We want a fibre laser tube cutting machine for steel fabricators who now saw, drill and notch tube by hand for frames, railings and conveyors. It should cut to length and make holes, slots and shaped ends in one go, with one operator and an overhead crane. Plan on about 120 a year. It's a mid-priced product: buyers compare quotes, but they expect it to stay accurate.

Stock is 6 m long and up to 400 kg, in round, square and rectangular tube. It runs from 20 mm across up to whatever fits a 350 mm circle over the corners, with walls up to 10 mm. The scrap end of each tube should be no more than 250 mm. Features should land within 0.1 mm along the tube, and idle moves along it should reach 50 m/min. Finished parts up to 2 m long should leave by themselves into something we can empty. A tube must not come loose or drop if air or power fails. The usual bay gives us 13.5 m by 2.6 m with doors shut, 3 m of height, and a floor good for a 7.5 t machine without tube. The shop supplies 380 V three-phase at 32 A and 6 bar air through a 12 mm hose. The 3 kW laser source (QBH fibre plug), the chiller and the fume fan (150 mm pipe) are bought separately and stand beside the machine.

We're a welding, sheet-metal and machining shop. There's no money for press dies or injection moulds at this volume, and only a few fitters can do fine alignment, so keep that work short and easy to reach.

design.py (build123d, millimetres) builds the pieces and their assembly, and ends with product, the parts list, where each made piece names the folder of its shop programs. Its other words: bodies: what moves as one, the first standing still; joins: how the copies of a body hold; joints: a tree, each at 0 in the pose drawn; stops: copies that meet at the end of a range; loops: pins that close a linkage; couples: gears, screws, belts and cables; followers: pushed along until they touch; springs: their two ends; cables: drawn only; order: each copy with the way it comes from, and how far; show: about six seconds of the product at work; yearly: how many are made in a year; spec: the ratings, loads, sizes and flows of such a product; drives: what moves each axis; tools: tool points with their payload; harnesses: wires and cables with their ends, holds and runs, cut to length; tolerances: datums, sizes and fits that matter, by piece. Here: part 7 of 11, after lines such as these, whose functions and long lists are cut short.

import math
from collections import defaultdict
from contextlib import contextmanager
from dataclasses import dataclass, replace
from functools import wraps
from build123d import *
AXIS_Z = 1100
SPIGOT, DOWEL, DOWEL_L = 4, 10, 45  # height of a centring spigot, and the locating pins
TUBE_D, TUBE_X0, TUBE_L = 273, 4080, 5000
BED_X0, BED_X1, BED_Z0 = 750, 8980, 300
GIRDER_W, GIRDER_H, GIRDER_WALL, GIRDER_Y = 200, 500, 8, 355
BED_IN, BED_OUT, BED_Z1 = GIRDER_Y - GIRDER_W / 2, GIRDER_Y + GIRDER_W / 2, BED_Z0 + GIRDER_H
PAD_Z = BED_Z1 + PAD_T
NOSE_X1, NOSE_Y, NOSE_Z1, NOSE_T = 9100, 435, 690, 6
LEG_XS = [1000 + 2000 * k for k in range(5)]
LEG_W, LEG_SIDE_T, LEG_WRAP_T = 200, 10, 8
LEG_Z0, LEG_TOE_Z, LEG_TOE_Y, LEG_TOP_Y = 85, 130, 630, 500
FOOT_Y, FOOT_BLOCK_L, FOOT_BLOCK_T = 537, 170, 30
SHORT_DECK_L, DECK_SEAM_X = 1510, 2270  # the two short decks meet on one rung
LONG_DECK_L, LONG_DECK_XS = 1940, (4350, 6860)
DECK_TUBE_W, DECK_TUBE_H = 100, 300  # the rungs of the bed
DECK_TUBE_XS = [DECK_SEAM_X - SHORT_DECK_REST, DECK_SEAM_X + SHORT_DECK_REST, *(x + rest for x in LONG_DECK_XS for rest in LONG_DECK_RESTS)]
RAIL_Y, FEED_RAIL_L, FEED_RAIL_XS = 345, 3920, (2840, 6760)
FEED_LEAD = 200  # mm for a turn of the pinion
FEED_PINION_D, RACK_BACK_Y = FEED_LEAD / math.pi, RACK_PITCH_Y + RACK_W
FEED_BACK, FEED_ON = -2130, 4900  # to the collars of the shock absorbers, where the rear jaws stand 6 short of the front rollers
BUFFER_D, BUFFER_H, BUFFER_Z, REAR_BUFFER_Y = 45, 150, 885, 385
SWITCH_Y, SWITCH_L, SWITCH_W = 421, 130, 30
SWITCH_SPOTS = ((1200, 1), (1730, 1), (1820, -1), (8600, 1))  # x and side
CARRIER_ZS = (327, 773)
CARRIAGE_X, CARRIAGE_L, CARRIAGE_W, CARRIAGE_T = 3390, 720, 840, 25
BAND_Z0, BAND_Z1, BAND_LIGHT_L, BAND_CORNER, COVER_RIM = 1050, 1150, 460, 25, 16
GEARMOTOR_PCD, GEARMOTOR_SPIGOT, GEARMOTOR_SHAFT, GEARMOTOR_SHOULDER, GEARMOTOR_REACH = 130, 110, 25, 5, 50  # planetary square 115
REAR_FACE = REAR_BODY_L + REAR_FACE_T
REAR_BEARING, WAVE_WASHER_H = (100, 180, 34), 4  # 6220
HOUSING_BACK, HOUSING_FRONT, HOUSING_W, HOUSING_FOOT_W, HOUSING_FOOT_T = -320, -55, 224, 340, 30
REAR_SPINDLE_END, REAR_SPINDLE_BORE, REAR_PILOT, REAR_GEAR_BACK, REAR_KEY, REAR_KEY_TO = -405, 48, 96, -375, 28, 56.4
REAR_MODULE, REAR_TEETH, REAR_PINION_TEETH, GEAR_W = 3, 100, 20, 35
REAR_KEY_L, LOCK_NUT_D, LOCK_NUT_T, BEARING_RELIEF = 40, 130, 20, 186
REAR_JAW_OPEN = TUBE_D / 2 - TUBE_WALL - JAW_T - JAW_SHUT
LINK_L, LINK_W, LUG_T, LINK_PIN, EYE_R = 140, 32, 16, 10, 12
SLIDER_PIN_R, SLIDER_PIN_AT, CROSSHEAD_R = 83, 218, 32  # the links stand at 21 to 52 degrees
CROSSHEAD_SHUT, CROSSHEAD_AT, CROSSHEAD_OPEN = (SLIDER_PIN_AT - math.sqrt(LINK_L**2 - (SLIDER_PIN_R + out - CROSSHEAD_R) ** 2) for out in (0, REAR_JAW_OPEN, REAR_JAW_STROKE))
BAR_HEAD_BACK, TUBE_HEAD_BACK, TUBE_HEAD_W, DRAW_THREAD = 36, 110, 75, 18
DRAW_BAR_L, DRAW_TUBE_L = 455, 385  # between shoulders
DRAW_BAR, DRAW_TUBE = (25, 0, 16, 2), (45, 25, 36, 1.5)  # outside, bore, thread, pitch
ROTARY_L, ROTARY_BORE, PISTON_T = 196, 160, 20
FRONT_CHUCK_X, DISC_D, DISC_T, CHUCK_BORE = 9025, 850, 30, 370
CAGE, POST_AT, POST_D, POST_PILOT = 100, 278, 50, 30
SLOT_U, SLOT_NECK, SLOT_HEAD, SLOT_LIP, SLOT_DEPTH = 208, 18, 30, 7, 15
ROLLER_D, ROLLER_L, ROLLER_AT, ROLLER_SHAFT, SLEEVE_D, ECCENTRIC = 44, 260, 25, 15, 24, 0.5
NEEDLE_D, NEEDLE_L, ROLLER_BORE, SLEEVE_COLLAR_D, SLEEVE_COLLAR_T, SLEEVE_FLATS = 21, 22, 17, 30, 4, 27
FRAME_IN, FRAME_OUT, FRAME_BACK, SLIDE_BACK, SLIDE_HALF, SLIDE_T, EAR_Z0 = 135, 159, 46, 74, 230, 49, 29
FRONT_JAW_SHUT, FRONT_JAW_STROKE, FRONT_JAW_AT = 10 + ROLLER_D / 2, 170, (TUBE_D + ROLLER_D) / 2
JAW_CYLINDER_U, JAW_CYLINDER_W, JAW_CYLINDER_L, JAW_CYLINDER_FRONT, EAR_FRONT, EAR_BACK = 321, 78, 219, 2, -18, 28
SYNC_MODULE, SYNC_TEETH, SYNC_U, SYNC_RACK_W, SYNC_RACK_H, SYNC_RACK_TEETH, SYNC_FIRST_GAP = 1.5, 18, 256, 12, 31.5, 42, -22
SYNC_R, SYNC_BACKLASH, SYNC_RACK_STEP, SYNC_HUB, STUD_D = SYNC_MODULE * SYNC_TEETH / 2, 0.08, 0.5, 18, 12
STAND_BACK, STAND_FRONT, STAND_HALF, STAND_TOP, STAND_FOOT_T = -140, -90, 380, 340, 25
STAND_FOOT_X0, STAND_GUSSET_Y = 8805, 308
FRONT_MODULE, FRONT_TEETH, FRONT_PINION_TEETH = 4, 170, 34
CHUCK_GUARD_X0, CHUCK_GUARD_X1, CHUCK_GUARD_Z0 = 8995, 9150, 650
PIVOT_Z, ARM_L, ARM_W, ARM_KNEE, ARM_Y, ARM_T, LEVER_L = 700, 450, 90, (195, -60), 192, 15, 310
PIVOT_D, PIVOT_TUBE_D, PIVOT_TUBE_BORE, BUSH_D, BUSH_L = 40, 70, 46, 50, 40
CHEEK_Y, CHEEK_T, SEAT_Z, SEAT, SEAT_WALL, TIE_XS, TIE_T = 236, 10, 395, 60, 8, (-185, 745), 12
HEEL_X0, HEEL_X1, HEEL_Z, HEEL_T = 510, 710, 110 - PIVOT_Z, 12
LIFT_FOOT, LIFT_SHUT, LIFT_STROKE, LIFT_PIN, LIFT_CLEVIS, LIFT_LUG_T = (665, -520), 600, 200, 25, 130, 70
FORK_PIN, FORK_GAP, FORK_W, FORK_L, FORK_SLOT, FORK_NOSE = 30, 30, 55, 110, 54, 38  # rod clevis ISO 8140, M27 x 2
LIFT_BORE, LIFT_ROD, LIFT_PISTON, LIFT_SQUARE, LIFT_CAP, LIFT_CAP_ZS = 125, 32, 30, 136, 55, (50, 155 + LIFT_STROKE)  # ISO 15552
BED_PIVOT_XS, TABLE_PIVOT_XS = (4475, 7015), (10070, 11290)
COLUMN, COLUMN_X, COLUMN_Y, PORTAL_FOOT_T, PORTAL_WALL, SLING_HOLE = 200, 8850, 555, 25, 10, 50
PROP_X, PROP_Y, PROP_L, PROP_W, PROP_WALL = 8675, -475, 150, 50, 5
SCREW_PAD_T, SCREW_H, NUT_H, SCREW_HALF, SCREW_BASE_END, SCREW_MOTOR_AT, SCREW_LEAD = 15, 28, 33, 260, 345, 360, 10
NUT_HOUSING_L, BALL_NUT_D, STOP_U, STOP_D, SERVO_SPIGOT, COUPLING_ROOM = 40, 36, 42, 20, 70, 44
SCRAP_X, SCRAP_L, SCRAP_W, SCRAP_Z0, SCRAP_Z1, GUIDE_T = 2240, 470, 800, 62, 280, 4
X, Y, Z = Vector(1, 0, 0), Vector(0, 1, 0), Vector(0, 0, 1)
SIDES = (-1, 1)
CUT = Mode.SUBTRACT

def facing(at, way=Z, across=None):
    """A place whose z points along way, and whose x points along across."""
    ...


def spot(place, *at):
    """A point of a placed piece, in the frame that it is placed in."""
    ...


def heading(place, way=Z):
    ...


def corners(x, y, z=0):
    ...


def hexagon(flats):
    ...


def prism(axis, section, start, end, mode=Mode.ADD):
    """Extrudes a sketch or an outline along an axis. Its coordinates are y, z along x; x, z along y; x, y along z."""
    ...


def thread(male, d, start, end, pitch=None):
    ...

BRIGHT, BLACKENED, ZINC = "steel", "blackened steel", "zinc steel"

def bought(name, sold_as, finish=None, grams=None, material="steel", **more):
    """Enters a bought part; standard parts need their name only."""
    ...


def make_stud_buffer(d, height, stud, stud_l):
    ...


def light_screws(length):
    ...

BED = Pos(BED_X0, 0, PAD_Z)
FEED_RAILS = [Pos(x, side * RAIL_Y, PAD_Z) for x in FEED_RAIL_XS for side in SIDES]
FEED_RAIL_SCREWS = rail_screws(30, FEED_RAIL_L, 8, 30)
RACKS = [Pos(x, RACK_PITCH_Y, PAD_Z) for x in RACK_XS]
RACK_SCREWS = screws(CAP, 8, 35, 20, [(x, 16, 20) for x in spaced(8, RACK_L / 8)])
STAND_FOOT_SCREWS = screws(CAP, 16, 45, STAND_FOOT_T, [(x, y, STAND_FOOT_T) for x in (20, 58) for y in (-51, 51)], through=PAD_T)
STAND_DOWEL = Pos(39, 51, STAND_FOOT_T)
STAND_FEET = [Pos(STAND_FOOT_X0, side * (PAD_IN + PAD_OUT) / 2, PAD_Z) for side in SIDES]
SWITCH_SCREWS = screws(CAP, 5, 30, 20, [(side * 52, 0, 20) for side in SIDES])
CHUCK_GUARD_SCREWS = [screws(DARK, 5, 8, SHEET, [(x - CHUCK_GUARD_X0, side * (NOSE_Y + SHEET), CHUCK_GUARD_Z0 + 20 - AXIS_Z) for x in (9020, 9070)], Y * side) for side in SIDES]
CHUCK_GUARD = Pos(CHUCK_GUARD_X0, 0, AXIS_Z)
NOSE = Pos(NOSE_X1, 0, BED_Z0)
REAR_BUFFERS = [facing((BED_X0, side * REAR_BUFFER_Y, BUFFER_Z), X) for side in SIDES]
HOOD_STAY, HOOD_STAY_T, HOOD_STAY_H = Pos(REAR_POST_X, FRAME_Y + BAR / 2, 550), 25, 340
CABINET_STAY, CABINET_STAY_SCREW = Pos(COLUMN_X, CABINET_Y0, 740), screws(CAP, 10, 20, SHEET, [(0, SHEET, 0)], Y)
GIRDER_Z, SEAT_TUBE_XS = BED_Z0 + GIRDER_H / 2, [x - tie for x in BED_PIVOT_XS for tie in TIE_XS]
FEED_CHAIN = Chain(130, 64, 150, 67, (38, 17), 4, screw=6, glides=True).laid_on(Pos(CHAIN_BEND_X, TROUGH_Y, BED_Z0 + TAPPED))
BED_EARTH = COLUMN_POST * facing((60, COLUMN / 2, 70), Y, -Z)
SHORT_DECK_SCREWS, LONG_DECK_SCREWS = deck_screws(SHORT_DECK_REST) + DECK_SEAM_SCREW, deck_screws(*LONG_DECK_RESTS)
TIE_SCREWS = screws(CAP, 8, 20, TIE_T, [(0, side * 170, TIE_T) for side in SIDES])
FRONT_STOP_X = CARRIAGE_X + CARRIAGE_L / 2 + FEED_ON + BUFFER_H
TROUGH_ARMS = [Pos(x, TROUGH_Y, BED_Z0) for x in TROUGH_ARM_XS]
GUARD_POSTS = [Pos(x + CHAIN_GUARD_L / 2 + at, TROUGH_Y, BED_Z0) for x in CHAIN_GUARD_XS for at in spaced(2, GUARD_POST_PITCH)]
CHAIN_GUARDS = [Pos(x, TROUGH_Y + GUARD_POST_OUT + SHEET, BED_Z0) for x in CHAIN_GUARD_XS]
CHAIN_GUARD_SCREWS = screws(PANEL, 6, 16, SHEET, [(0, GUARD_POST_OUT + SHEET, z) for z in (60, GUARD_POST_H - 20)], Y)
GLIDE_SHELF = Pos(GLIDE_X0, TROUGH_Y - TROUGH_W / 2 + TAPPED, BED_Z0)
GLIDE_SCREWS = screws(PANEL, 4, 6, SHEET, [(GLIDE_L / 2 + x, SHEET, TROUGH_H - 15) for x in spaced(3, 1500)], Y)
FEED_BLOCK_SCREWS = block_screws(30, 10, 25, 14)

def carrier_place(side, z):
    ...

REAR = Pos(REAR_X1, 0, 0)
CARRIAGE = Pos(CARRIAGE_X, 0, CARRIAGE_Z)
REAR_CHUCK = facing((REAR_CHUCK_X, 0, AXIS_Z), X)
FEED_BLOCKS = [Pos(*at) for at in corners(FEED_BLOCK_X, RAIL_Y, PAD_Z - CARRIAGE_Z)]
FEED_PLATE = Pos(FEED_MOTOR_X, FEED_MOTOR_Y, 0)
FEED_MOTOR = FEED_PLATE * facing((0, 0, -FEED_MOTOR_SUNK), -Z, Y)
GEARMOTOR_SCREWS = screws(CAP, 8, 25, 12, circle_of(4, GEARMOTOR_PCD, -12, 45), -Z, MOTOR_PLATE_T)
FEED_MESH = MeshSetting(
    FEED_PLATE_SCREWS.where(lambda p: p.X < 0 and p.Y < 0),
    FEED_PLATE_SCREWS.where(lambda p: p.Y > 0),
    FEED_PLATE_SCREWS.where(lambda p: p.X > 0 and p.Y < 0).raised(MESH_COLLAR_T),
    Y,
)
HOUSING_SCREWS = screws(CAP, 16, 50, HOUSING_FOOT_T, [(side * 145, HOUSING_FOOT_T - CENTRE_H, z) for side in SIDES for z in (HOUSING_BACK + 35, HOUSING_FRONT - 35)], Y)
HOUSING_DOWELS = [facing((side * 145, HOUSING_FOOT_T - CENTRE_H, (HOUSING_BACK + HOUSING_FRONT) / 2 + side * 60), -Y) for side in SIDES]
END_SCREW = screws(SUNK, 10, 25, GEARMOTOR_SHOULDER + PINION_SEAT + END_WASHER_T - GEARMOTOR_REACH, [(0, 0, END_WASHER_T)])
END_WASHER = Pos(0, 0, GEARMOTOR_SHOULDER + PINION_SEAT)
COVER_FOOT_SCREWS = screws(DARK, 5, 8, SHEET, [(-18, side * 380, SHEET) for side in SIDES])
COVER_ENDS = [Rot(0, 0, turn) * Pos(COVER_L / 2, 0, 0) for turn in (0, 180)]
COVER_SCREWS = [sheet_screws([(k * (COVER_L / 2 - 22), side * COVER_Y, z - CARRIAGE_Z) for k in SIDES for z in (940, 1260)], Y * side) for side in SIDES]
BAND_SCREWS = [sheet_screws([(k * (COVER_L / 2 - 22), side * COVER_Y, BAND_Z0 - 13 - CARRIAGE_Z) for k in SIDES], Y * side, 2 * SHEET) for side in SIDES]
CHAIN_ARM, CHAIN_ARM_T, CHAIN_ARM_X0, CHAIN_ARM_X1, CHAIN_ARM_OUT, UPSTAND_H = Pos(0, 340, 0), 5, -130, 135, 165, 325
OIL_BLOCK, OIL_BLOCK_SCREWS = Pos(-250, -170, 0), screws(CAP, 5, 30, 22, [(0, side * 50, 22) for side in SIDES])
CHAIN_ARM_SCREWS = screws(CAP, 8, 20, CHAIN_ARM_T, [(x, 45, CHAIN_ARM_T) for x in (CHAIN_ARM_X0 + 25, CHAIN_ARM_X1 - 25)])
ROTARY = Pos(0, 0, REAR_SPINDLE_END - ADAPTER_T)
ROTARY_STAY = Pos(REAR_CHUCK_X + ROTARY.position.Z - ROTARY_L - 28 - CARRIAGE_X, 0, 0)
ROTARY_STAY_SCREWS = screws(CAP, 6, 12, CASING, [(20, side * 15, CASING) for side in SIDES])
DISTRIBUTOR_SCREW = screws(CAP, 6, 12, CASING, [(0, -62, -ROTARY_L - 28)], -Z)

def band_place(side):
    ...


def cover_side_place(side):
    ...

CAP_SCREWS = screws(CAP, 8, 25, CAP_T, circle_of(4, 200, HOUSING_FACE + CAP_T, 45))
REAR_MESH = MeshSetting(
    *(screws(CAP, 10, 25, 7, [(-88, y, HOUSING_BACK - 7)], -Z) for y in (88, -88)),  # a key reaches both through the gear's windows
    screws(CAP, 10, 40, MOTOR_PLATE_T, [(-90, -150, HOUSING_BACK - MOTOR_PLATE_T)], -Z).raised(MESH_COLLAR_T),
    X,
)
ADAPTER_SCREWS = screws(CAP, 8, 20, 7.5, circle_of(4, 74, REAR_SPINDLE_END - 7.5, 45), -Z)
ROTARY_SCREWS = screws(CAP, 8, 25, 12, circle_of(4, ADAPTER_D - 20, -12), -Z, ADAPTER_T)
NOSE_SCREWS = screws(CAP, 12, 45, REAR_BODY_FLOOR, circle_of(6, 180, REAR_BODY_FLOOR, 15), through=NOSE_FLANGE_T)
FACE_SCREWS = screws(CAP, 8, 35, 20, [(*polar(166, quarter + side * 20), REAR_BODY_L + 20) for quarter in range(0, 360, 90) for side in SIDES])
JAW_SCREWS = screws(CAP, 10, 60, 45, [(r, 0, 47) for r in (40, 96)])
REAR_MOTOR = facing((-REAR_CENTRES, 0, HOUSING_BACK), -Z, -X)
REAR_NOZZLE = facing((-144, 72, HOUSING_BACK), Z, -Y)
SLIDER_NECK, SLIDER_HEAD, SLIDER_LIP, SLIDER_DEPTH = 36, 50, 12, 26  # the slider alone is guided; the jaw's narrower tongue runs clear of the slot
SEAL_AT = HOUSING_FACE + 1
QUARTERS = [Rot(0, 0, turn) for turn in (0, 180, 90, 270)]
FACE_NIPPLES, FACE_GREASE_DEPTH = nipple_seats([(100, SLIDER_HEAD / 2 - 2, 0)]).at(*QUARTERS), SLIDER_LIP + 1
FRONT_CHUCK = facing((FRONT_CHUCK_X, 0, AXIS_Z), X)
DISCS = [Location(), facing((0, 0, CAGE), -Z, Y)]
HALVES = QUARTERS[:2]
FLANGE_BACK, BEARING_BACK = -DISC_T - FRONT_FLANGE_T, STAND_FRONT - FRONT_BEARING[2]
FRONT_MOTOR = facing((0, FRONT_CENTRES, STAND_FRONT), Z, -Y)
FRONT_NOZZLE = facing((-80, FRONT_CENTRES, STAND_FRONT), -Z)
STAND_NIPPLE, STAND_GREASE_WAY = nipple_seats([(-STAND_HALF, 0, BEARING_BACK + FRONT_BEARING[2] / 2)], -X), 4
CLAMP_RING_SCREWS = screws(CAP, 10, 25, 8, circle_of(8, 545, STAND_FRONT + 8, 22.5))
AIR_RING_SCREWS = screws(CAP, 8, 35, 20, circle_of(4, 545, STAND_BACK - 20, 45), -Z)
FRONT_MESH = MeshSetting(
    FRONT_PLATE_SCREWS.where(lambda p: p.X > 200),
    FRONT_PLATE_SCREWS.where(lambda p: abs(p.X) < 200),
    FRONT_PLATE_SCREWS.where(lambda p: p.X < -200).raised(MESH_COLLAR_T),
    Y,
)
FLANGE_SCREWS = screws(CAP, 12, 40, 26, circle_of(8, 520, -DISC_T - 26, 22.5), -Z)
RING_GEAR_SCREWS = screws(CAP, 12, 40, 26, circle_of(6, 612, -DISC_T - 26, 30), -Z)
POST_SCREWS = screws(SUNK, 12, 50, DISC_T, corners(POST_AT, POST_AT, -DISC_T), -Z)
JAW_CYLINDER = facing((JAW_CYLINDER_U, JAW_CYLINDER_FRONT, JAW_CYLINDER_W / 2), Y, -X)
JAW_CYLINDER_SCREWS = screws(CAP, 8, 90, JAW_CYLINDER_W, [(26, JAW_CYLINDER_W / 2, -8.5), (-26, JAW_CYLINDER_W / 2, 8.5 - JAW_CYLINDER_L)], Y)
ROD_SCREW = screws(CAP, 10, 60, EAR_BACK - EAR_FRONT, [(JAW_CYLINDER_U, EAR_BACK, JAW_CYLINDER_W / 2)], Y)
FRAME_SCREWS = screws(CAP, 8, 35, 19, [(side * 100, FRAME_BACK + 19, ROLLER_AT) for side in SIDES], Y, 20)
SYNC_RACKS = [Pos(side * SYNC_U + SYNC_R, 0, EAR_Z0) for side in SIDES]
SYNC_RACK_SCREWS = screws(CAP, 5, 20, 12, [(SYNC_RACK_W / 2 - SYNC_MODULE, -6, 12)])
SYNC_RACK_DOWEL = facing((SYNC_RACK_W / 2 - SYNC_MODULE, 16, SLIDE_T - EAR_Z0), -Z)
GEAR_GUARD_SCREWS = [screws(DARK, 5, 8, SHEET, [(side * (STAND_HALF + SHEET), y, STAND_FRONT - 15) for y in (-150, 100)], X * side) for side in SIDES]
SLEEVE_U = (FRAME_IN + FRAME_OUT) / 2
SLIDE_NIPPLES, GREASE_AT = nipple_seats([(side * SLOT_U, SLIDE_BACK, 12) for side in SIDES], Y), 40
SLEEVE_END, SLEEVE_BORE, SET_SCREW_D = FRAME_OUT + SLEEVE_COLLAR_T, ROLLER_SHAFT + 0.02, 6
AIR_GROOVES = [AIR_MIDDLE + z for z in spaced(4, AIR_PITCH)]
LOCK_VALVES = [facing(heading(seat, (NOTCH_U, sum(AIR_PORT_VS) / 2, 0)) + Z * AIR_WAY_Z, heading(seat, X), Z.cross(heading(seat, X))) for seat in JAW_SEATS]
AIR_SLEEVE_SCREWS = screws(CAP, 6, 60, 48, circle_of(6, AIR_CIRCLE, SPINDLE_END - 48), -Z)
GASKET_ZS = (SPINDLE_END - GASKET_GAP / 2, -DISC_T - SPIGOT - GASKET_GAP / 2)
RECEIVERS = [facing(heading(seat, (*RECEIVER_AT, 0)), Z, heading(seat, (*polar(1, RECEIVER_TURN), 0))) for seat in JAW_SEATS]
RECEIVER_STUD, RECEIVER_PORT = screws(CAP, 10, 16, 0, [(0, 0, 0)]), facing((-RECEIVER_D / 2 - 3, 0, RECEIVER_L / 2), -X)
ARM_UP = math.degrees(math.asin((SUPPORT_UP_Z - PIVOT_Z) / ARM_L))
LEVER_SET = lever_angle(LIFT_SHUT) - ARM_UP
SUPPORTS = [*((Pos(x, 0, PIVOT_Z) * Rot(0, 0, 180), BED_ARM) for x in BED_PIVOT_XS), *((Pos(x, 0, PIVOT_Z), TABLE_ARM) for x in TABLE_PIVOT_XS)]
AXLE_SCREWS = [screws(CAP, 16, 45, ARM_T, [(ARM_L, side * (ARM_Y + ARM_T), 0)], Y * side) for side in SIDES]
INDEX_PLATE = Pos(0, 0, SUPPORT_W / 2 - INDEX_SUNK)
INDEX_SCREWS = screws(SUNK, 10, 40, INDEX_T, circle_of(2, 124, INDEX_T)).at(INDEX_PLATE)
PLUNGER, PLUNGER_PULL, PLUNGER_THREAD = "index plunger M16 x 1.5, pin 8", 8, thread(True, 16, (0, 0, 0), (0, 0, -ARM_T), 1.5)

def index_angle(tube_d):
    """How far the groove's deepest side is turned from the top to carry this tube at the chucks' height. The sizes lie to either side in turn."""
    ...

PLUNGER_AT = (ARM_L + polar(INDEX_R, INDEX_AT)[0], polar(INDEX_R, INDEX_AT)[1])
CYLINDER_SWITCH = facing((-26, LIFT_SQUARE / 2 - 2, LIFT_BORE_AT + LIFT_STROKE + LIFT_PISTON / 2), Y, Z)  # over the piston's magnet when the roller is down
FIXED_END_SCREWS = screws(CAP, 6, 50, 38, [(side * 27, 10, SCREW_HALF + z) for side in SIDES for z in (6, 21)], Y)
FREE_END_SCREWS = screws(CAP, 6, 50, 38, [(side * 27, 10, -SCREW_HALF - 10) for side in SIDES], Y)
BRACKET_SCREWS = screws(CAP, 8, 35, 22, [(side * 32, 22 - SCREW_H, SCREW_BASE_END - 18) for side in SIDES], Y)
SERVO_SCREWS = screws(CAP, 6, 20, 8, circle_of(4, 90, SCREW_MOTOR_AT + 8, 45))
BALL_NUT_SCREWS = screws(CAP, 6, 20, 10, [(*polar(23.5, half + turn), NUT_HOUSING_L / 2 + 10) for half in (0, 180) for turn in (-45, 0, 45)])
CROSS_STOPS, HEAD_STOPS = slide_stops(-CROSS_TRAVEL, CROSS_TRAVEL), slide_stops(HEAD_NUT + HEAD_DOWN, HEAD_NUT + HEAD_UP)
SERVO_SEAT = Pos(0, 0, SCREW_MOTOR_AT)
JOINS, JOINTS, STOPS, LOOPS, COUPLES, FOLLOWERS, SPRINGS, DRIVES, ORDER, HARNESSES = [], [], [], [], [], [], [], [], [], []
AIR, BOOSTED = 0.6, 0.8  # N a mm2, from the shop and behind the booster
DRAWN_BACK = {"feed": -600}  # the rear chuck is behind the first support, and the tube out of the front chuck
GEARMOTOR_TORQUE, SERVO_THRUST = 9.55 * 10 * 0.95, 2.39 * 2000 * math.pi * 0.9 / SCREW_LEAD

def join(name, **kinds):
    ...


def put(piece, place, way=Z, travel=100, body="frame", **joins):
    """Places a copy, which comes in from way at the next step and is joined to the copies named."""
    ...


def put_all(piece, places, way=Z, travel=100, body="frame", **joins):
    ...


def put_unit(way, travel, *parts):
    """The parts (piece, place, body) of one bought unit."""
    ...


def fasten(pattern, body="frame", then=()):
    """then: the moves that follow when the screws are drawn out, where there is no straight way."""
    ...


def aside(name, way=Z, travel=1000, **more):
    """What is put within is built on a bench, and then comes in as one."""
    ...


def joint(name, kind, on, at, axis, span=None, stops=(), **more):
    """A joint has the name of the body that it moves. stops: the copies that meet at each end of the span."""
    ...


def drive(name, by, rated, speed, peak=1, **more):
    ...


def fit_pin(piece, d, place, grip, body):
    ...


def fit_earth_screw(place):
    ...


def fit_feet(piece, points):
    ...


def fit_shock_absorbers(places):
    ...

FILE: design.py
def fit_bed():
    """Returns what later modules meet: the rear buffer and the scrap drawer's stop."""
    near = put("Girder", Pos(BED_X0, -GIRDER_Y, GIRDER_Z))
    tubes = put_all("Deck tube", [Pos(x, 0, BED_Z1 - DECK_TUBE_H / 2) for x in DECK_TUBE_XS], Y, weld=near)
    tubes.append(put("Seam tube", Pos(DECK_SEAM_X, 0, BED_Z1 - DECK_TUBE_H / 2), Y, weld=near))
    tubes += put_all("Bed seat tube", [Pos(x, 0, SEAT_Z - SEAT / 2) for x in SEAT_TUBE_XS], Y, weld=near)
    far = put("Girder", Pos(BED_X0, GIRDER_Y, GIRDER_Z), Y, weld=tubes)
    girders = {-1: near, 1: far}
    end = put("Bed end plate", REAR, -X, weld=(near, far))
    bulkhead = put("Bulkhead", Pos(BED_X1, 0, BED_Z0), X, weld=(near, far))
    for x in LEG_XS:
        with aside(f"leg at {x}", -Z, 200):
            wrapper = put("Leg wrapper", Pos(x, 0, 0), weld=(near, far))
            sides = [put("Front leg side" if x + side * LEG_W / 2 == NOSE_X1 else "Leg side", Pos(x + side * (LEG_W - LEG_SIDE_T) / 2, 0, 0), X * side, weld=wrapper) for side in SIDES]
            put_all("Foot block", [Pos(x, side * FOOT_Y, LEG_Z0) for side in SIDES], -Z, weld=sides)
    put("Bed nose", NOSE, X, 200, weld=(bulkhead, sides[1]))
    for side, pad in zip(SIDES, ("Near rail pad", "Far rail pad")):
        put(pad, BED * Pos(0, side * RAIL_Y, 0), Y * side, 300, weld=girders[side])
        for piece, z in zip(("Low carrier", "High carrier"), CARRIER_ZS):
            put(piece, carrier_place(side, z), Y * side, weld=girders[side])
    post = put("Column post", Pos(COLUMN_X, COLUMN_Y, BED_Z0), Y, weld=far)
    put("Column pad", Pos(COLUMN_X, COLUMN_Y, PAD_Z), weld=(post, far))
    put("Cabinet stay", CABINET_STAY, Y, weld=post)
    put("Prop pad", Pos(PROP_X, PROP_Y, PAD_Z), weld=near)
    put("Hood stay", HOOD_STAY, -Y, weld=near)
    switches = [Pos(x, side * SWITCH_Y, PAD_Z) for x, side in SWITCH_SPOTS]
    for place, (_, side) in zip(switches, SWITCH_SPOTS):
        put("Switch seat", place, weld=girders[side])
    put_all("Trough arm", TROUGH_ARMS, -Z, 250, weld=far)
    put_all("Guard post", GUARD_POSTS, Y, 250, weld=far)
    put_all("Drawer guide", [Pos(SCRAP_X, 0, BED_Z0) * half * Pos(SCRAP_L / 2 + 0.5, 0, 0) for half in HALVES], -Z, 250, weld=(near, far))
    drawer_stop = put("Drawer stop", Pos(SCRAP_X, SCRAP_W / 2, BED_Z0 - 50), -Z, 250, weld=far)

    fit_feet("Bed foot", [(x, side * FOOT_Y) for x in LEG_XS for side in SIDES])
    for place in FEED_RAILS:
        put("Feed rail", place, [Y * -10, Z * 80])
    buffers = fit_shock_absorbers(REAR_BUFFERS)
    fasten(FEED_RAIL_SCREWS.at(*FEED_RAILS))
    for place in RACKS:
        put("Feed rack", place)
    fasten(RACK_SCREWS.at(*RACKS))
    put_all("Feed switch", switches)
    fasten(SWITCH_SCREWS.at(*switches))
    fit_earth_screw(BED_EARTH)
    return buffers[0], drawer_stop


def fit_support(number, way=Z):
    base, angle = SUPPORTS[number - 1]
    lift, barrel, arm, roller, plunger = (f"support {number}{part}" for part in ("", " barrel", " arm", " roller", " plunger"))
    across, swung = heading(base, Y), base * Rot(0, -angle, 0)
    lever = swung * Rot(0, -LEVER_SET, 0)
    foot, tip = spot(base, LIFT_FOOT[0], 0, LIFT_FOOT[1]), spot(lever, LEVER_L, 0, 0)
    along, length = (tip - foot).normalized(), (tip - foot).length
    cylinder = facing(foot, along, Y.cross(along))
    wheel = swung * Pos(ARM_L, 0, 0) * Rot(90, 0, 0) * Rot(0, 0, index_angle(TUBE_D) - ARM_UP)
    knob = swung * facing((PLUNGER_AT[0], -ARM_Y - ARM_T, PLUNGER_AT[1]), -Y)
    ties = [base * Pos(x, 0, SEAT_Z - PIVOT_Z) for x in TIE_XS]

    def crosswise(point, y):
        return facing(point + across * y, across)

    with aside(lift, way):
        heel = put("Support heel", base * Pos(HEEL_X0, 0, HEEL_Z))
        put("Cylinder lug", base * Pos(LIFT_FOOT[0], 0, LIFT_FOOT[1]), Z, 250, weld=heel)
        cheeks = [put("Support cheek", base * Pos(0, side * (CHEEK_Y + CHEEK_T / 2), 0), across * side, weld=heel) for side in SIDES]
        put_all("Support tie", ties, Z, 400, weld=cheeks)
        case, rod = put_unit(Z, 700, ("Lift cylinder", cylinder, barrel), ("Lift rod", facing(tip, along, across.cross(along)), lift))
        if number <= len(BED_PIVOT_XS):
            put("Cylinder switch", cylinder * CYLINDER_SWITCH, Y, 20, barrel, snap=case)
        fit_pin("Foot pin", LIFT_PIN, crosswise(foot, -LIFT_CLEVIS / 2), LIFT_CLEVIS, barrel)
        with aside(arm, Z, 600):
            tube = put("Pivot tube", crosswise(spot(base), 0.5 - CHEEK_Y), body=arm)
            put("Support lever", lever, across, 300, arm, weld=tube)
            for side in SIDES:
                put("Support arm", swung * Pos(0, side * (ARM_Y + ARM_T / 2), 0), across * side, 100, arm, weld=tube)
            for side in SIDES:
                put("Plain bush", facing(spot(base, 0, side * (CHEEK_Y - 0.2), 0), across * -side), across * side, 50, arm, press=tube)
            with aside(roller, Z, 500):
                put("Support roller", wheel, body=roller)
                plate = put("Index plate", wheel * INDEX_PLATE, -across, 30, roller)
                fasten(INDEX_SCREWS.at(wheel), roller)
                put("Support axle", wheel, across, 420, arm)
            for pattern in AXLE_SCREWS:
                fasten(pattern.at(swung), arm)
            catch = put_unit(-across, 40, ("Plunger body", knob, arm), ("Plunger pin", knob, plunger))
        fit_pin("Pivot pin", PIVOT_D, crosswise(spot(base), -CHEEK_Y - CHEEK_T), 2 * (CHEEK_Y + CHEEK_T), "frame")
        fit_pin("Clevis pin", FORK_PIN, crosswise(tip, -FORK_W / 2), FORK_W, lift)
    fasten(TIE_SCREWS.at(*ties))
    joint(arm, "hinge", "frame", spot(base), -across)
    joint(barrel, "hinge", "frame", foot, across)
    joint(lift, "slide", barrel, foot + along * (LIFT_CAP_ZS[1] + LIFT_CAP), -along, (round(length - LIFT_SHUT - LIFT_STROKE, 3), round(length - LIFT_SHUT, 3)), [(rod, case)] * 2, **({"after": DRAWN_BACK} if number == 1 else {}))
    joint(roller, "hinge", arm, spot(wheel), across, after={plunger: PLUNGER_PULL}, holds_by=[catch[1], plate])
    joint(plunger, "slide", arm, spot(knob), -across, (0, PLUNGER_PULL), [catch] * 2, holds_by=catch)
    LOOPS.append({"between": [lift, arm], "at": list(tip), "axis": list(across)})
    drive(lift, (case, rod), BOOSTED * math.pi / 4 * (LIFT_BORE**2 - LIFT_ROD**2), 90)


def fit_decks():
    short, long = [Pos(DECK_SEAM_X, 0, BED_Z1) * half for half in HALVES], [Pos(x, 0, BED_Z1) for x in LONG_DECK_XS]
    for piece, places, pattern in (("Short deck", short, SHORT_DECK_SCREWS), ("Long deck", long, LONG_DECK_SCREWS)):
        put_all(piece, places, Z, 150)
        fasten(pattern.at(*places))


def fit_gearmotor(name, on, place, pinion, unit="Gearmotor"):
    way = heading(place)
    motor = put_unit(-way, 80, (f"{unit} case", place, on), (f"{unit} shaft", place, name))
    for side in SIDES:
        fasten(GEARMOTOR_SCREWS.where(lambda p: p.X * side > 0).at(place), on, [heading(place, X) * side * 60])
    joint(name, "hinge", on, spot(place), way)
    wheel = put(pinion, place * Pos(0, 0, GEARMOTOR_SHOULDER), way, 60, name)
    put("End washer", place * END_WASHER, way, 20, name)
    fasten(END_SCREW.at(place * END_WASHER), name)
    return motor, wheel


def fit_mesh_setting(setting, place, body="frame"):
    """With these screws eased, the mesh is set from outside once the mating gear is on."""
    eccentric = place * setting.eccentric
    put("Mesh eccentric", eccentric, heading(eccentric), 30, body)
    for pattern in setting.patterns:
        fasten(pattern.at(place), body)


def fit_chain(piece, chain, body, way):
    put_unit(way, 0, (piece, chain.half(0), "frame"), (f"{piece} upper run", chain.half(1), body))
    fasten(chain.screws(0))
    fasten(chain.screws(1), body)

def fit_rear_chuck():
    spin, pairs = "rear chuck", ("rear jaws level", "rear jaws upright")

    def at(z):
        return REAR_CHUCK * Pos(0, 0, z)

    def bearing(z, way):
        return put_unit(way, 150, ("Rear bearing inner", at(z), spin), ("Rear bearing outer", at(z), "feed"))

    joint(spin, "hinge", "feed", spot(at(HOUSING_FRONT)), X)
    housing = put("Spindle housing", REAR_CHUCK, Z, 100, "feed")
    fasten(HOUSING_SCREWS.at(REAR_CHUCK), "feed")
    put_all("Dowel", [REAR_CHUCK * dowel for dowel in HOUSING_DOWELS], Z, 60, "feed", press=(housing, "Carriage plate-1"))
    bearing(HOUSING_FRONT - REAR_BEARING[2], X)
    put("Spindle seal", at(SEAL_AT), X, 30, "feed", press=put("Bearing cap", REAR_CHUCK, X, 100, "feed"))
    fasten(CAP_SCREWS.at(REAR_CHUCK), "feed")
    spindle = put("Rear spindle", REAR_CHUCK, X, 450, spin, press="Rear bearing inner-1")
    put("Bearing spacer", at(HOUSING_BACK + REAR_BEARING[2]), -X, 350, spin)
    put("Wave washer", at(HOUSING_BACK + REAR_BEARING[2]), -X, 150, "feed")
    join(bearing(HOUSING_BACK, -X)[0], press=spindle)
    with aside("rear drive", -Y, 300):
        put("Rear motor plate", REAR_CHUCK, body="feed")
        put("Oil nozzle", REAR_CHUCK * REAR_NOZZLE, X, 50, "feed")
        motor, pinion = fit_gearmotor("rear pinion", "feed", REAR_CHUCK * REAR_MOTOR, "Rear pinion")
    fit_mesh_setting(REAR_MESH, REAR_CHUCK, "feed")
    put("Spindle key", REAR_CHUCK, Y, 30, spin)
    wheel = put("Rear gear", at(REAR_GEAR_BACK), -X, 100, spin, press=spindle)
    put("Rear lock nut", at(REAR_GEAR_BACK - LOCK_NUT_T), -X, 50, spin)
    put("Cylinder adapter", REAR_CHUCK * ROTARY, -X, 50, spin)
    fasten(ADAPTER_SCREWS.at(REAR_CHUCK), spin)
    bar, tube = CROSSHEAD_AT - BAR_HEAD_BACK, CROSSHEAD_AT - TUBE_HEAD_BACK
    with aside("rotary cylinder", -X, 700):
        case, _, *pistons = put_unit(Z, 0, ("Rotary cylinder", REAR_CHUCK * ROTARY, spin), ("Air distributor", REAR_CHUCK * ROTARY, "feed"), ("Bar piston", at(bar - DRAW_BAR_L), pairs[0]), ("Tube piston", at(tube - DRAW_TUBE_L), pairs[1]))
        put("Draw bar", at(bar), X, 30, pairs[0])
        put("Draw tube", at(tube), X, 600, pairs[1])
    fasten(ROTARY_SCREWS.at(REAR_CHUCK * ROTARY), spin)
    put("Distributor stay", CARRIAGE * ROTARY_STAY, -X, 80, "feed")
    fasten(ROTARY_STAY_SCREWS.at(CARRIAGE * ROTARY_STAY), "feed")
    fasten(DISTRIBUTOR_SCREW.at(REAR_CHUCK * ROTARY), "feed")
    put("Rear chuck body", REAR_CHUCK, X, 100, spin)
    fasten(NOSE_SCREWS.at(REAR_CHUCK), spin)
    heads = {1: put("Tube crosshead", at(CROSSHEAD_AT) * QUARTERS[2], X, 300, pairs[1]), 0: put("Bar crosshead", at(CROSSHEAD_AT), X, 200, pairs[0])}
    sectors = [REAR_CHUCK * quarter for quarter in QUARTERS]
    pin_r = SLIDER_PIN_R + REAR_JAW_OPEN
    for k, sector in enumerate(sectors):
        side, inner = heading(sector, -Y), spot(sector, CROSSHEAD_R, 0, CROSSHEAD_AT)
        put("Jaw link", sector * Pos(pin_r, 0, SLIDER_PIN_AT) * Rot(0, math.degrees(math.asin((pin_r - CROSSHEAD_R) / LINK_L)), 0), X, 180, f"jaw link {k + 1}")
        put("Link pin", facing(inner - side * LINK_W / 2, side), side, 40, pairs[k // 2], press=heads[k // 2])
        LOOPS.append({"between": [f"jaw link {k + 1}", pairs[k // 2]], "at": list(inner), "axis": list(side)})
    seats = [sector * Pos(REAR_JAW_OPEN, 0, REAR_FACE) for sector in sectors]
    with aside("rear chuck face", X, 200):
        put("Rear chuck face", at(REAR_FACE), body=spin)
        put_all("Grease nipple", FACE_NIPPLES.at(at(REAR_FACE)).seats, X, 15, spin)
        sliders = [put("Jaw slider", seat, heading(seat, X), 130, f"rear jaw {k + 1}") for k, seat in enumerate(seats)]
    fasten(FACE_SCREWS.at(REAR_CHUCK), spin)
    for k, (sector, seat, slider) in enumerate(zip(sectors, seats, sliders)):
        jaw, out, side, outer = f"rear jaw {k + 1}", heading(sector, X), heading(sector, -Y), spot(sector, pin_r, 0, SLIDER_PIN_AT)
        put("Link pin", facing(outer - side * LINK_W / 2, side), side, 190, jaw, press=slider)
        put("Rear jaw", seat, X, 50, jaw)
        fasten(JAW_SCREWS.at(seat), jaw)
        joint(jaw, "slide", spin, spot(seat, SLIDER_PIN_R, 0, -SLIDER_LIP), out)
        joint(f"jaw link {k + 1}", "hinge", jaw, outer, side)
    for name, piston in zip(pairs, pistons):
        joint(name, "slide", spin, spot(REAR_CHUCK * ROTARY), X, (CROSSHEAD_SHUT - CROSSHEAD_AT, CROSSHEAD_OPEN - CROSSHEAD_AT), [(piston, case)] * 2)  # the range of the empty chuck
        drive(name, (case, piston), AIR * math.pi / 4 * (ROTARY_BORE**2 - DRAW_TUBE[0] ** 2), 60)
    COUPLES.append({"follows": "rear pinion", "drive": spin, "ratio": REAR_TEETH / REAR_PINION_TEETH, "between": [pinion, wheel]})
    drive(spin, motor, GEARMOTOR_TORQUE * 0.97 * REAR_TEETH / REAR_PINION_TEETH, 360, 2.5)


def fit_carriage(rear_buffer):
    blocks = [CARRIAGE * place for place in FEED_BLOCKS]
    for pair in (blocks[:2], blocks[2:]):
        put_all("Feed block", pair, X, BED_X1 - pair[0].position.X, "feed")
    joint("feed", "slide", "frame", (CARRIAGE_X, RAIL_Y, PAD_Z + 20), X, (FEED_BACK, FEED_ON), (("Carriage plate-1", rear_buffer), ("Carriage plate-1", "Shock absorber-3")), after={"support 1": lowered(1), "support 2": lowered(2)})
    with aside("carriage", Z, 300):
        put("Carriage plate", CARRIAGE, body="feed")
        put("Oil distributor", CARRIAGE * OIL_BLOCK, Z, 50, "feed")
        fasten(OIL_BLOCK_SCREWS.at(CARRIAGE * OIL_BLOCK), "feed")
        lay_oil_tubes()
    fasten(FEED_BLOCK_SCREWS.at(*blocks), "feed")
    with aside("feed drive", Z, 200):
        put("Feed motor plate", CARRIAGE * FEED_PLATE, body="feed")
        motor, pinion = fit_gearmotor("feed pinion", "feed", CARRIAGE * FEED_MOTOR, "Feed pinion", "Feed gearmotor")
    fit_mesh_setting(FEED_MESH, CARRIAGE * FEED_PLATE, "feed")
    COUPLES.append({"follows": "feed pinion", "drive": "feed", "ratio": -360 / FEED_LEAD, "between": [pinion, "Feed rack-2"], "unit": True})
    drive("feed", motor, GEARMOTOR_TORQUE * 2000 / FEED_PINION_D, 1000, 2.5, brake=True)
    fit_rear_chuck()
    lay_gear_oil_tube()
    put("Chain arm", CARRIAGE * CHAIN_ARM, Z, 300, "feed")
    fasten(CHAIN_ARM_SCREWS.at(CARRIAGE * CHAIN_ARM), "feed")
    fit_chain("Feed chain", FEED_CHAIN, "feed", [X * -200, Z * 150, X * -1600, Z * 600])


def close_carriage():
    for piece, end in zip(("Cover front", "Cover back"), COVER_ENDS):
        put(piece, CARRIAGE * end, [Z * 9, heading(end, X) * 450], body="feed")
        fasten(COVER_FOOT_SCREWS.at(CARRIAGE * end), "feed")
    for side, pattern in zip(SIDES, BAND_SCREWS):
        band = CARRIAGE * band_place(side)
        with aside(f"cover band {side}", Z, 450):
            put("Cover band", band, body="feed")
            put("Band light", band, Y * side, 30, "feed")
            fasten(light_screws(BAND_LIGHT_L).at(band), "feed")
        put("Far cover side" if side > 0 else "Near cover side", CARRIAGE * cover_side_place(side), [Y * side * 15, Z * 600], body="feed")
        fasten(pattern.at(CARRIAGE), "feed")
    with aside("cover cap", Z, 300):
        cap = put("Cover cap", CARRIAGE, body="feed")
        for end in COVER_ENDS:
            put("Cover rim", CARRIAGE * end, heading(end, X), 30, "feed", weld=cap)
    for pattern in COVER_SCREWS:
        fasten(pattern.at(CARRIAGE), "feed")
    put("Glide shelf", GLIDE_SHELF, [Z * 600, Y * 300])
    fasten(GLIDE_SCREWS.at(GLIDE_SHELF), then=[Z * 60, Y * 300])
    put_all("Chain guard", CHAIN_GUARDS, Y, 250)
    fasten(CHAIN_GUARD_SCREWS.at(*GUARD_POSTS))


def span_of(name):
    return next(entry["range"] for entry in JOINTS if entry["name"] == name)


def lowered(number):
    return span_of(f"support {number}")[0]


def raised(number):
    return span_of(f"support {number}")[1]


def fit_jaw_pair(name, disc):
    """Two roller jaws on one disc. Each has its cylinder, and a pinion at each side keeps them central."""
    spin, jaws, racks = "front chuck", (name, f"{name} mate"), []
    span = (FRONT_JAW_SHUT - FRONT_JAW_AT, FRONT_JAW_SHUT + FRONT_JAW_STROKE - FRONT_JAW_AT)
    up = heading(disc)
    for jaw, half in zip(jaws, HALVES):
        slide = disc * half * Pos(0, FRONT_JAW_AT, 0)
        out, across, roller = heading(slide, Y), heading(slide, X), f"{jaw} roller"
        ends = [slide * facing((0, 0, ROLLER_AT), X * side, Z) for side in SIDES]
        racks.append(put_all("Jaw rack", [slide * place for place in SYNC_RACKS], up, 60, jaw))
        with aside(jaw, out, 500):
            put("Roller frame", slide, body=jaw)
            with aside(roller, up, 80):
                barrel = put("Jaw roller", ends[1], body=roller)
                for end in ends:
                    put("Needle bearing", end * Pos(0, 0, ROLLER_L / 2 - NEEDLE_L), heading(end), 30, roller, press=barrel)
            shaft = put("Roller shaft", ends[1], across, 350, jaw)
            for end in ends:
                put("Eccentric sleeve", end * Pos(0, 0, FRAME_OUT), heading(end), 45, jaw)
                put(f"Circlip {ROLLER_SHAFT}", end * Pos(0, 0, SLEEVE_END), heading(end), 12, jaw, snap=shaft)
            put_all("Sleeve set screw", [slide * Pos(side * SLEEVE_U, 0, ROLLER_AT + ECCENTRIC + SLEEVE_D / 2 + 7.99) for side in SIDES], up, 20, jaw)
            carrier = put("Jaw slide", slide, out, 120, jaw)
            fasten(FRAME_SCREWS.at(slide), jaw)
            put_all("Grease nipple", SLIDE_NIPPLES.at(slide).seats, out, 15, jaw)
        fasten(SYNC_RACK_SCREWS.at(*SYNC_RACKS).at(slide), jaw)
        for rack, place in zip(racks[-1], SYNC_RACKS):
            put("Rack dowel", slide * place * SYNC_RACK_DOWEL, up, 40, jaw, press=(carrier, rack))
        cylinder = put_unit(-out, 120, ("Jaw cylinder", disc * half * JAW_CYLINDER, spin), ("Jaw cylinder rod", slide * facing((JAW_CYLINDER_U, EAR_FRONT, JAW_CYLINDER_W / 2), Y), jaw))
        fasten(JAW_CYLINDER_SCREWS.at(disc * half * JAW_CYLINDER), spin)
        fasten(ROD_SCREW.at(slide), jaw)
        if jaw == name:
            joint(jaw, "slide", spin, spot(slide, SLOT_U, 20, 0), out, span, [cylinder] * 2, after=DRAWN_BACK)
            drive(jaw, cylinder, BOOSTED * math.pi / 4 * (63**2 - 16**2), 150)  # the other jaw's cylinder pulls as hard, on the same valve
        else:
            joint(jaw, "slide", spin, spot(slide, SLOT_U, 20, 0), out)
        joint(roller, "hinge", jaw, spot(ends[0]), across)
    phase, pinions = math.degrees((FRONT_JAW_AT + SYNC_FIRST_GAP) / SYNC_R), []
    for k, half in enumerate(HALVES):
        stud, body = disc * half * Pos(SYNC_U, 0, 0), f"{name} pinion {k + 1}"
        pinions.append(put("Jaw pinion", stud * Rot(0, 0, phase), up, 90, body))
        put("Pinion stud", stud, up, 100, spin)
        joint(body, "hinge", spin, spot(stud, 0, 0, 15), up)
        COUPLES.append({"follows": body, "drive": name, "ratio": math.degrees(1 / SYNC_R), "between": [pinions[k], racks[0][1 - k]]})
    COUPLES.append({"follows": jaws[1], "drive": f"{name} pinion 1", "ratio": math.radians(SYNC_R), "between": [racks[1][0], pinions[0]]})


def fit_chuck_body(spin):
    """Returns the ring gear."""
    put("Rear disc", FRONT_CHUCK, body=spin)
    for place in LOCK_VALVES:
        put("Lock valve", FRONT_CHUCK * place, heading(FRONT_CHUCK * place), 100, spin)
    put("Port gasket", FRONT_CHUCK * Pos(0, 0, GASKET_ZS[1]), -X, 50, spin, glue="Rear disc-1")
    put("Front spindle", FRONT_CHUCK, -X, 50, spin)
    fasten(FLANGE_SCREWS.at(FRONT_CHUCK), spin)
    wheel = put("Ring gear", FRONT_CHUCK, -X, 250, spin)
    fasten(RING_GEAR_SCREWS.at(FRONT_CHUCK), spin)
    fit_jaw_pair("front jaws upright", FRONT_CHUCK)
    for place in (FRONT_CHUCK * receiver for receiver in RECEIVERS):
        put("Air receiver", place, X, 30, spin)
        put("Grip switch", place * RECEIVER_PORT, heading(place * RECEIVER_PORT), 20, spin)
    put_all("Disc post", [FRONT_CHUCK * Pos(*at) for at in corners(POST_AT, POST_AT)], X, 100, spin)
    with aside("front disc", X, 150):
        put("Front disc", FRONT_CHUCK * DISCS[1], body=spin)
        fit_jaw_pair("front jaws level", FRONT_CHUCK * DISCS[1])
    for disc in DISCS:
        fasten(POST_SCREWS.at(FRONT_CHUCK * disc), spin)
    lay_jaw_hoses()
    return wheel


def fit_front_chuck():
    spin, ring = "front chuck", FRONT_CHUCK * Pos(0, 0, BEARING_BACK)
    back = FRONT_CHUCK_X + STAND_BACK
    joint(spin, "hinge", "frame", spot(ring, 0, 0, 20), X)
    with aside("chuck stand"):
        stand = put("Chuck stand", FRONT_CHUCK)
        for side, place in zip(SIDES, STAND_FEET):
            foot = put("Stand foot", place, -Z, weld=stand)
            put("Stand gusset", Pos(back, side * STAND_GUSSET_Y, PAD_Z + STAND_FOOT_T), -X, weld=(stand, foot))
        put_all("Front buffer post", [facing((back, side * RAIL_Y, BUFFER_Z), -X) for side in SIDES], -X, weld=stand)
        fit_shock_absorbers([facing((FRONT_STOP_X, side * RAIL_Y, BUFFER_Z), -X) for side in SIDES])
        put_unit(X, 60, ("Front bearing inner", ring, spin), ("Front bearing outer", ring, "frame"))
        put("Clamp ring", FRONT_CHUCK, X)
        fasten(CLAMP_RING_SCREWS.at(FRONT_CHUCK))
        with aside("front drive", Z, 200):
            put("Front motor plate", FRONT_CHUCK)
            put("Grease nozzle", FRONT_CHUCK * FRONT_NOZZLE, -X, 50)
            motor, pinion = fit_gearmotor("front pinion", "frame", FRONT_CHUCK * FRONT_MOTOR, "Front pinion")
        fit_mesh_setting(FRONT_MESH, FRONT_CHUCK)
        with aside("chuck body", X, 400):
            wheel = fit_chuck_body(spin)
        put("Port gasket", FRONT_CHUCK * Pos(0, 0, GASKET_ZS[0]), -X, 300, spin)
        put("Air sleeve", FRONT_CHUCK, -X, 300, spin)
        fasten(AIR_SLEEVE_SCREWS.at(FRONT_CHUCK), spin)
        with aside("air ring", -X, 300):
            put("Air ring", FRONT_CHUCK)
            for z in reversed(AIR_GROOVES):
                put("Air seal", FRONT_CHUCK * Pos(0, 0, z), -X, 70)
        fasten(AIR_RING_SCREWS.at(FRONT_CHUCK))
    fasten(STAND_FOOT_SCREWS.at(*STAND_FEET), then=[X * -300])
    for k, (place, pad) in enumerate(zip(STAND_FEET, ("Near rail pad-1", "Far rail pad-1"))):
        put("Dowel", place * STAND_DOWEL * Pos(0, 0, -DOWEL_L), [Z * 70, X * -300], press=(f"Stand foot-{k + 1}", pad))
    put("Gear guard", FRONT_CHUCK, Z, 800)
    put_all("Grease nipple", STAND_NIPPLE.at(FRONT_CHUCK).seats, -Y, 15)
    with aside("chuck guard", X, 300):
        put("Chuck guard face", Pos(CHUCK_GUARD_X1, 0, AXIS_Z), X, weld=put("Chuck guard", CHUCK_GUARD))
    for patterns, place in ((GEAR_GUARD_SCREWS, FRONT_CHUCK), (CHUCK_GUARD_SCREWS, CHUCK_GUARD)):
        for pattern in patterns:
            fasten(pattern.at(place))
    COUPLES.append({"follows": "front pinion", "drive": spin, "ratio": -FRONT_TEETH / FRONT_PINION_TEETH, "between": [pinion, wheel]})
    drive(spin, motor, GEARMOTOR_TORQUE * 0.97 * FRONT_TEETH / FRONT_PINION_TEETH, 360, 2.5)


@bought("Slide stop", "steel stop pin 20 x 25 with polyurethane sleeve and M10 stud", BLACKENED, 55, threads=[thread(True, CROSS_STOPS.d, (0, 0, 0), (0, 0, -CROSS_STOPS.length))])
def make_slide_stop():
    with BuildPart() as part:
        add(make_stud_buffer(STOP_D, 25, CROSS_STOPS.d, CROSS_STOPS.length))
        prism("z", hexagon(8), 19, 25, CUT)
    return part.part


def fit_screw_drive(name, on, place, nut_at, span, stops, servo, **more):
    way, screw, nut = heading(place), f"{name} screw", place * Pos(0, 0, nut_at)
    with aside(screw, X, 100):
        shaft, ball_nut = put_unit(Z, 0, ("Ball screw", place, screw), ("Ball nut", nut, name))
        housing = put("Nut housing", nut, -way, 380, name)
        fasten(BALL_NUT_SCREWS.at(nut), name)
        put("Fixed support", place, way, 80, on)
        put("Floating support", place, -way, 40, on)
    fasten((FIXED_END_SCREWS + FREE_END_SCREWS).at(place), on)
    hub = place * Pos(0, 0, SCREW_HALF + 40)
    coupling = put("Coupling", hub, way, 40, screw, clamp=shaft)
    put("Servo bracket", place * SERVO_SEAT, way, 80, on)
    fasten(BRACKET_SCREWS.at(place), on)
    motor = put_unit(way, 60, (servo, place * SERVO_SEAT, on), (f"{servo} shaft", place * SERVO_SEAT, screw))
    join(coupling, clamp=motor[1])
    fasten(SERVO_SCREWS.at(place), on)
    buffers = put_all("Slide stop", stops.at(place).seats, X, 60, on)
    joint(name, "slide", on, spot(nut), way, span, [(housing, buffer) for buffer in buffers])
    joint(screw, "hinge", on, spot(place, 0, 0, SCREW_HALF + 13), way)
    COUPLES.append({"follows": screw, "drive": name, "ratio": -360 / SCREW_LEAD, "between": [shaft, ball_nut], "unit": True})
    drive(name, motor, SERVO_THRUST, 500, 3, **more)
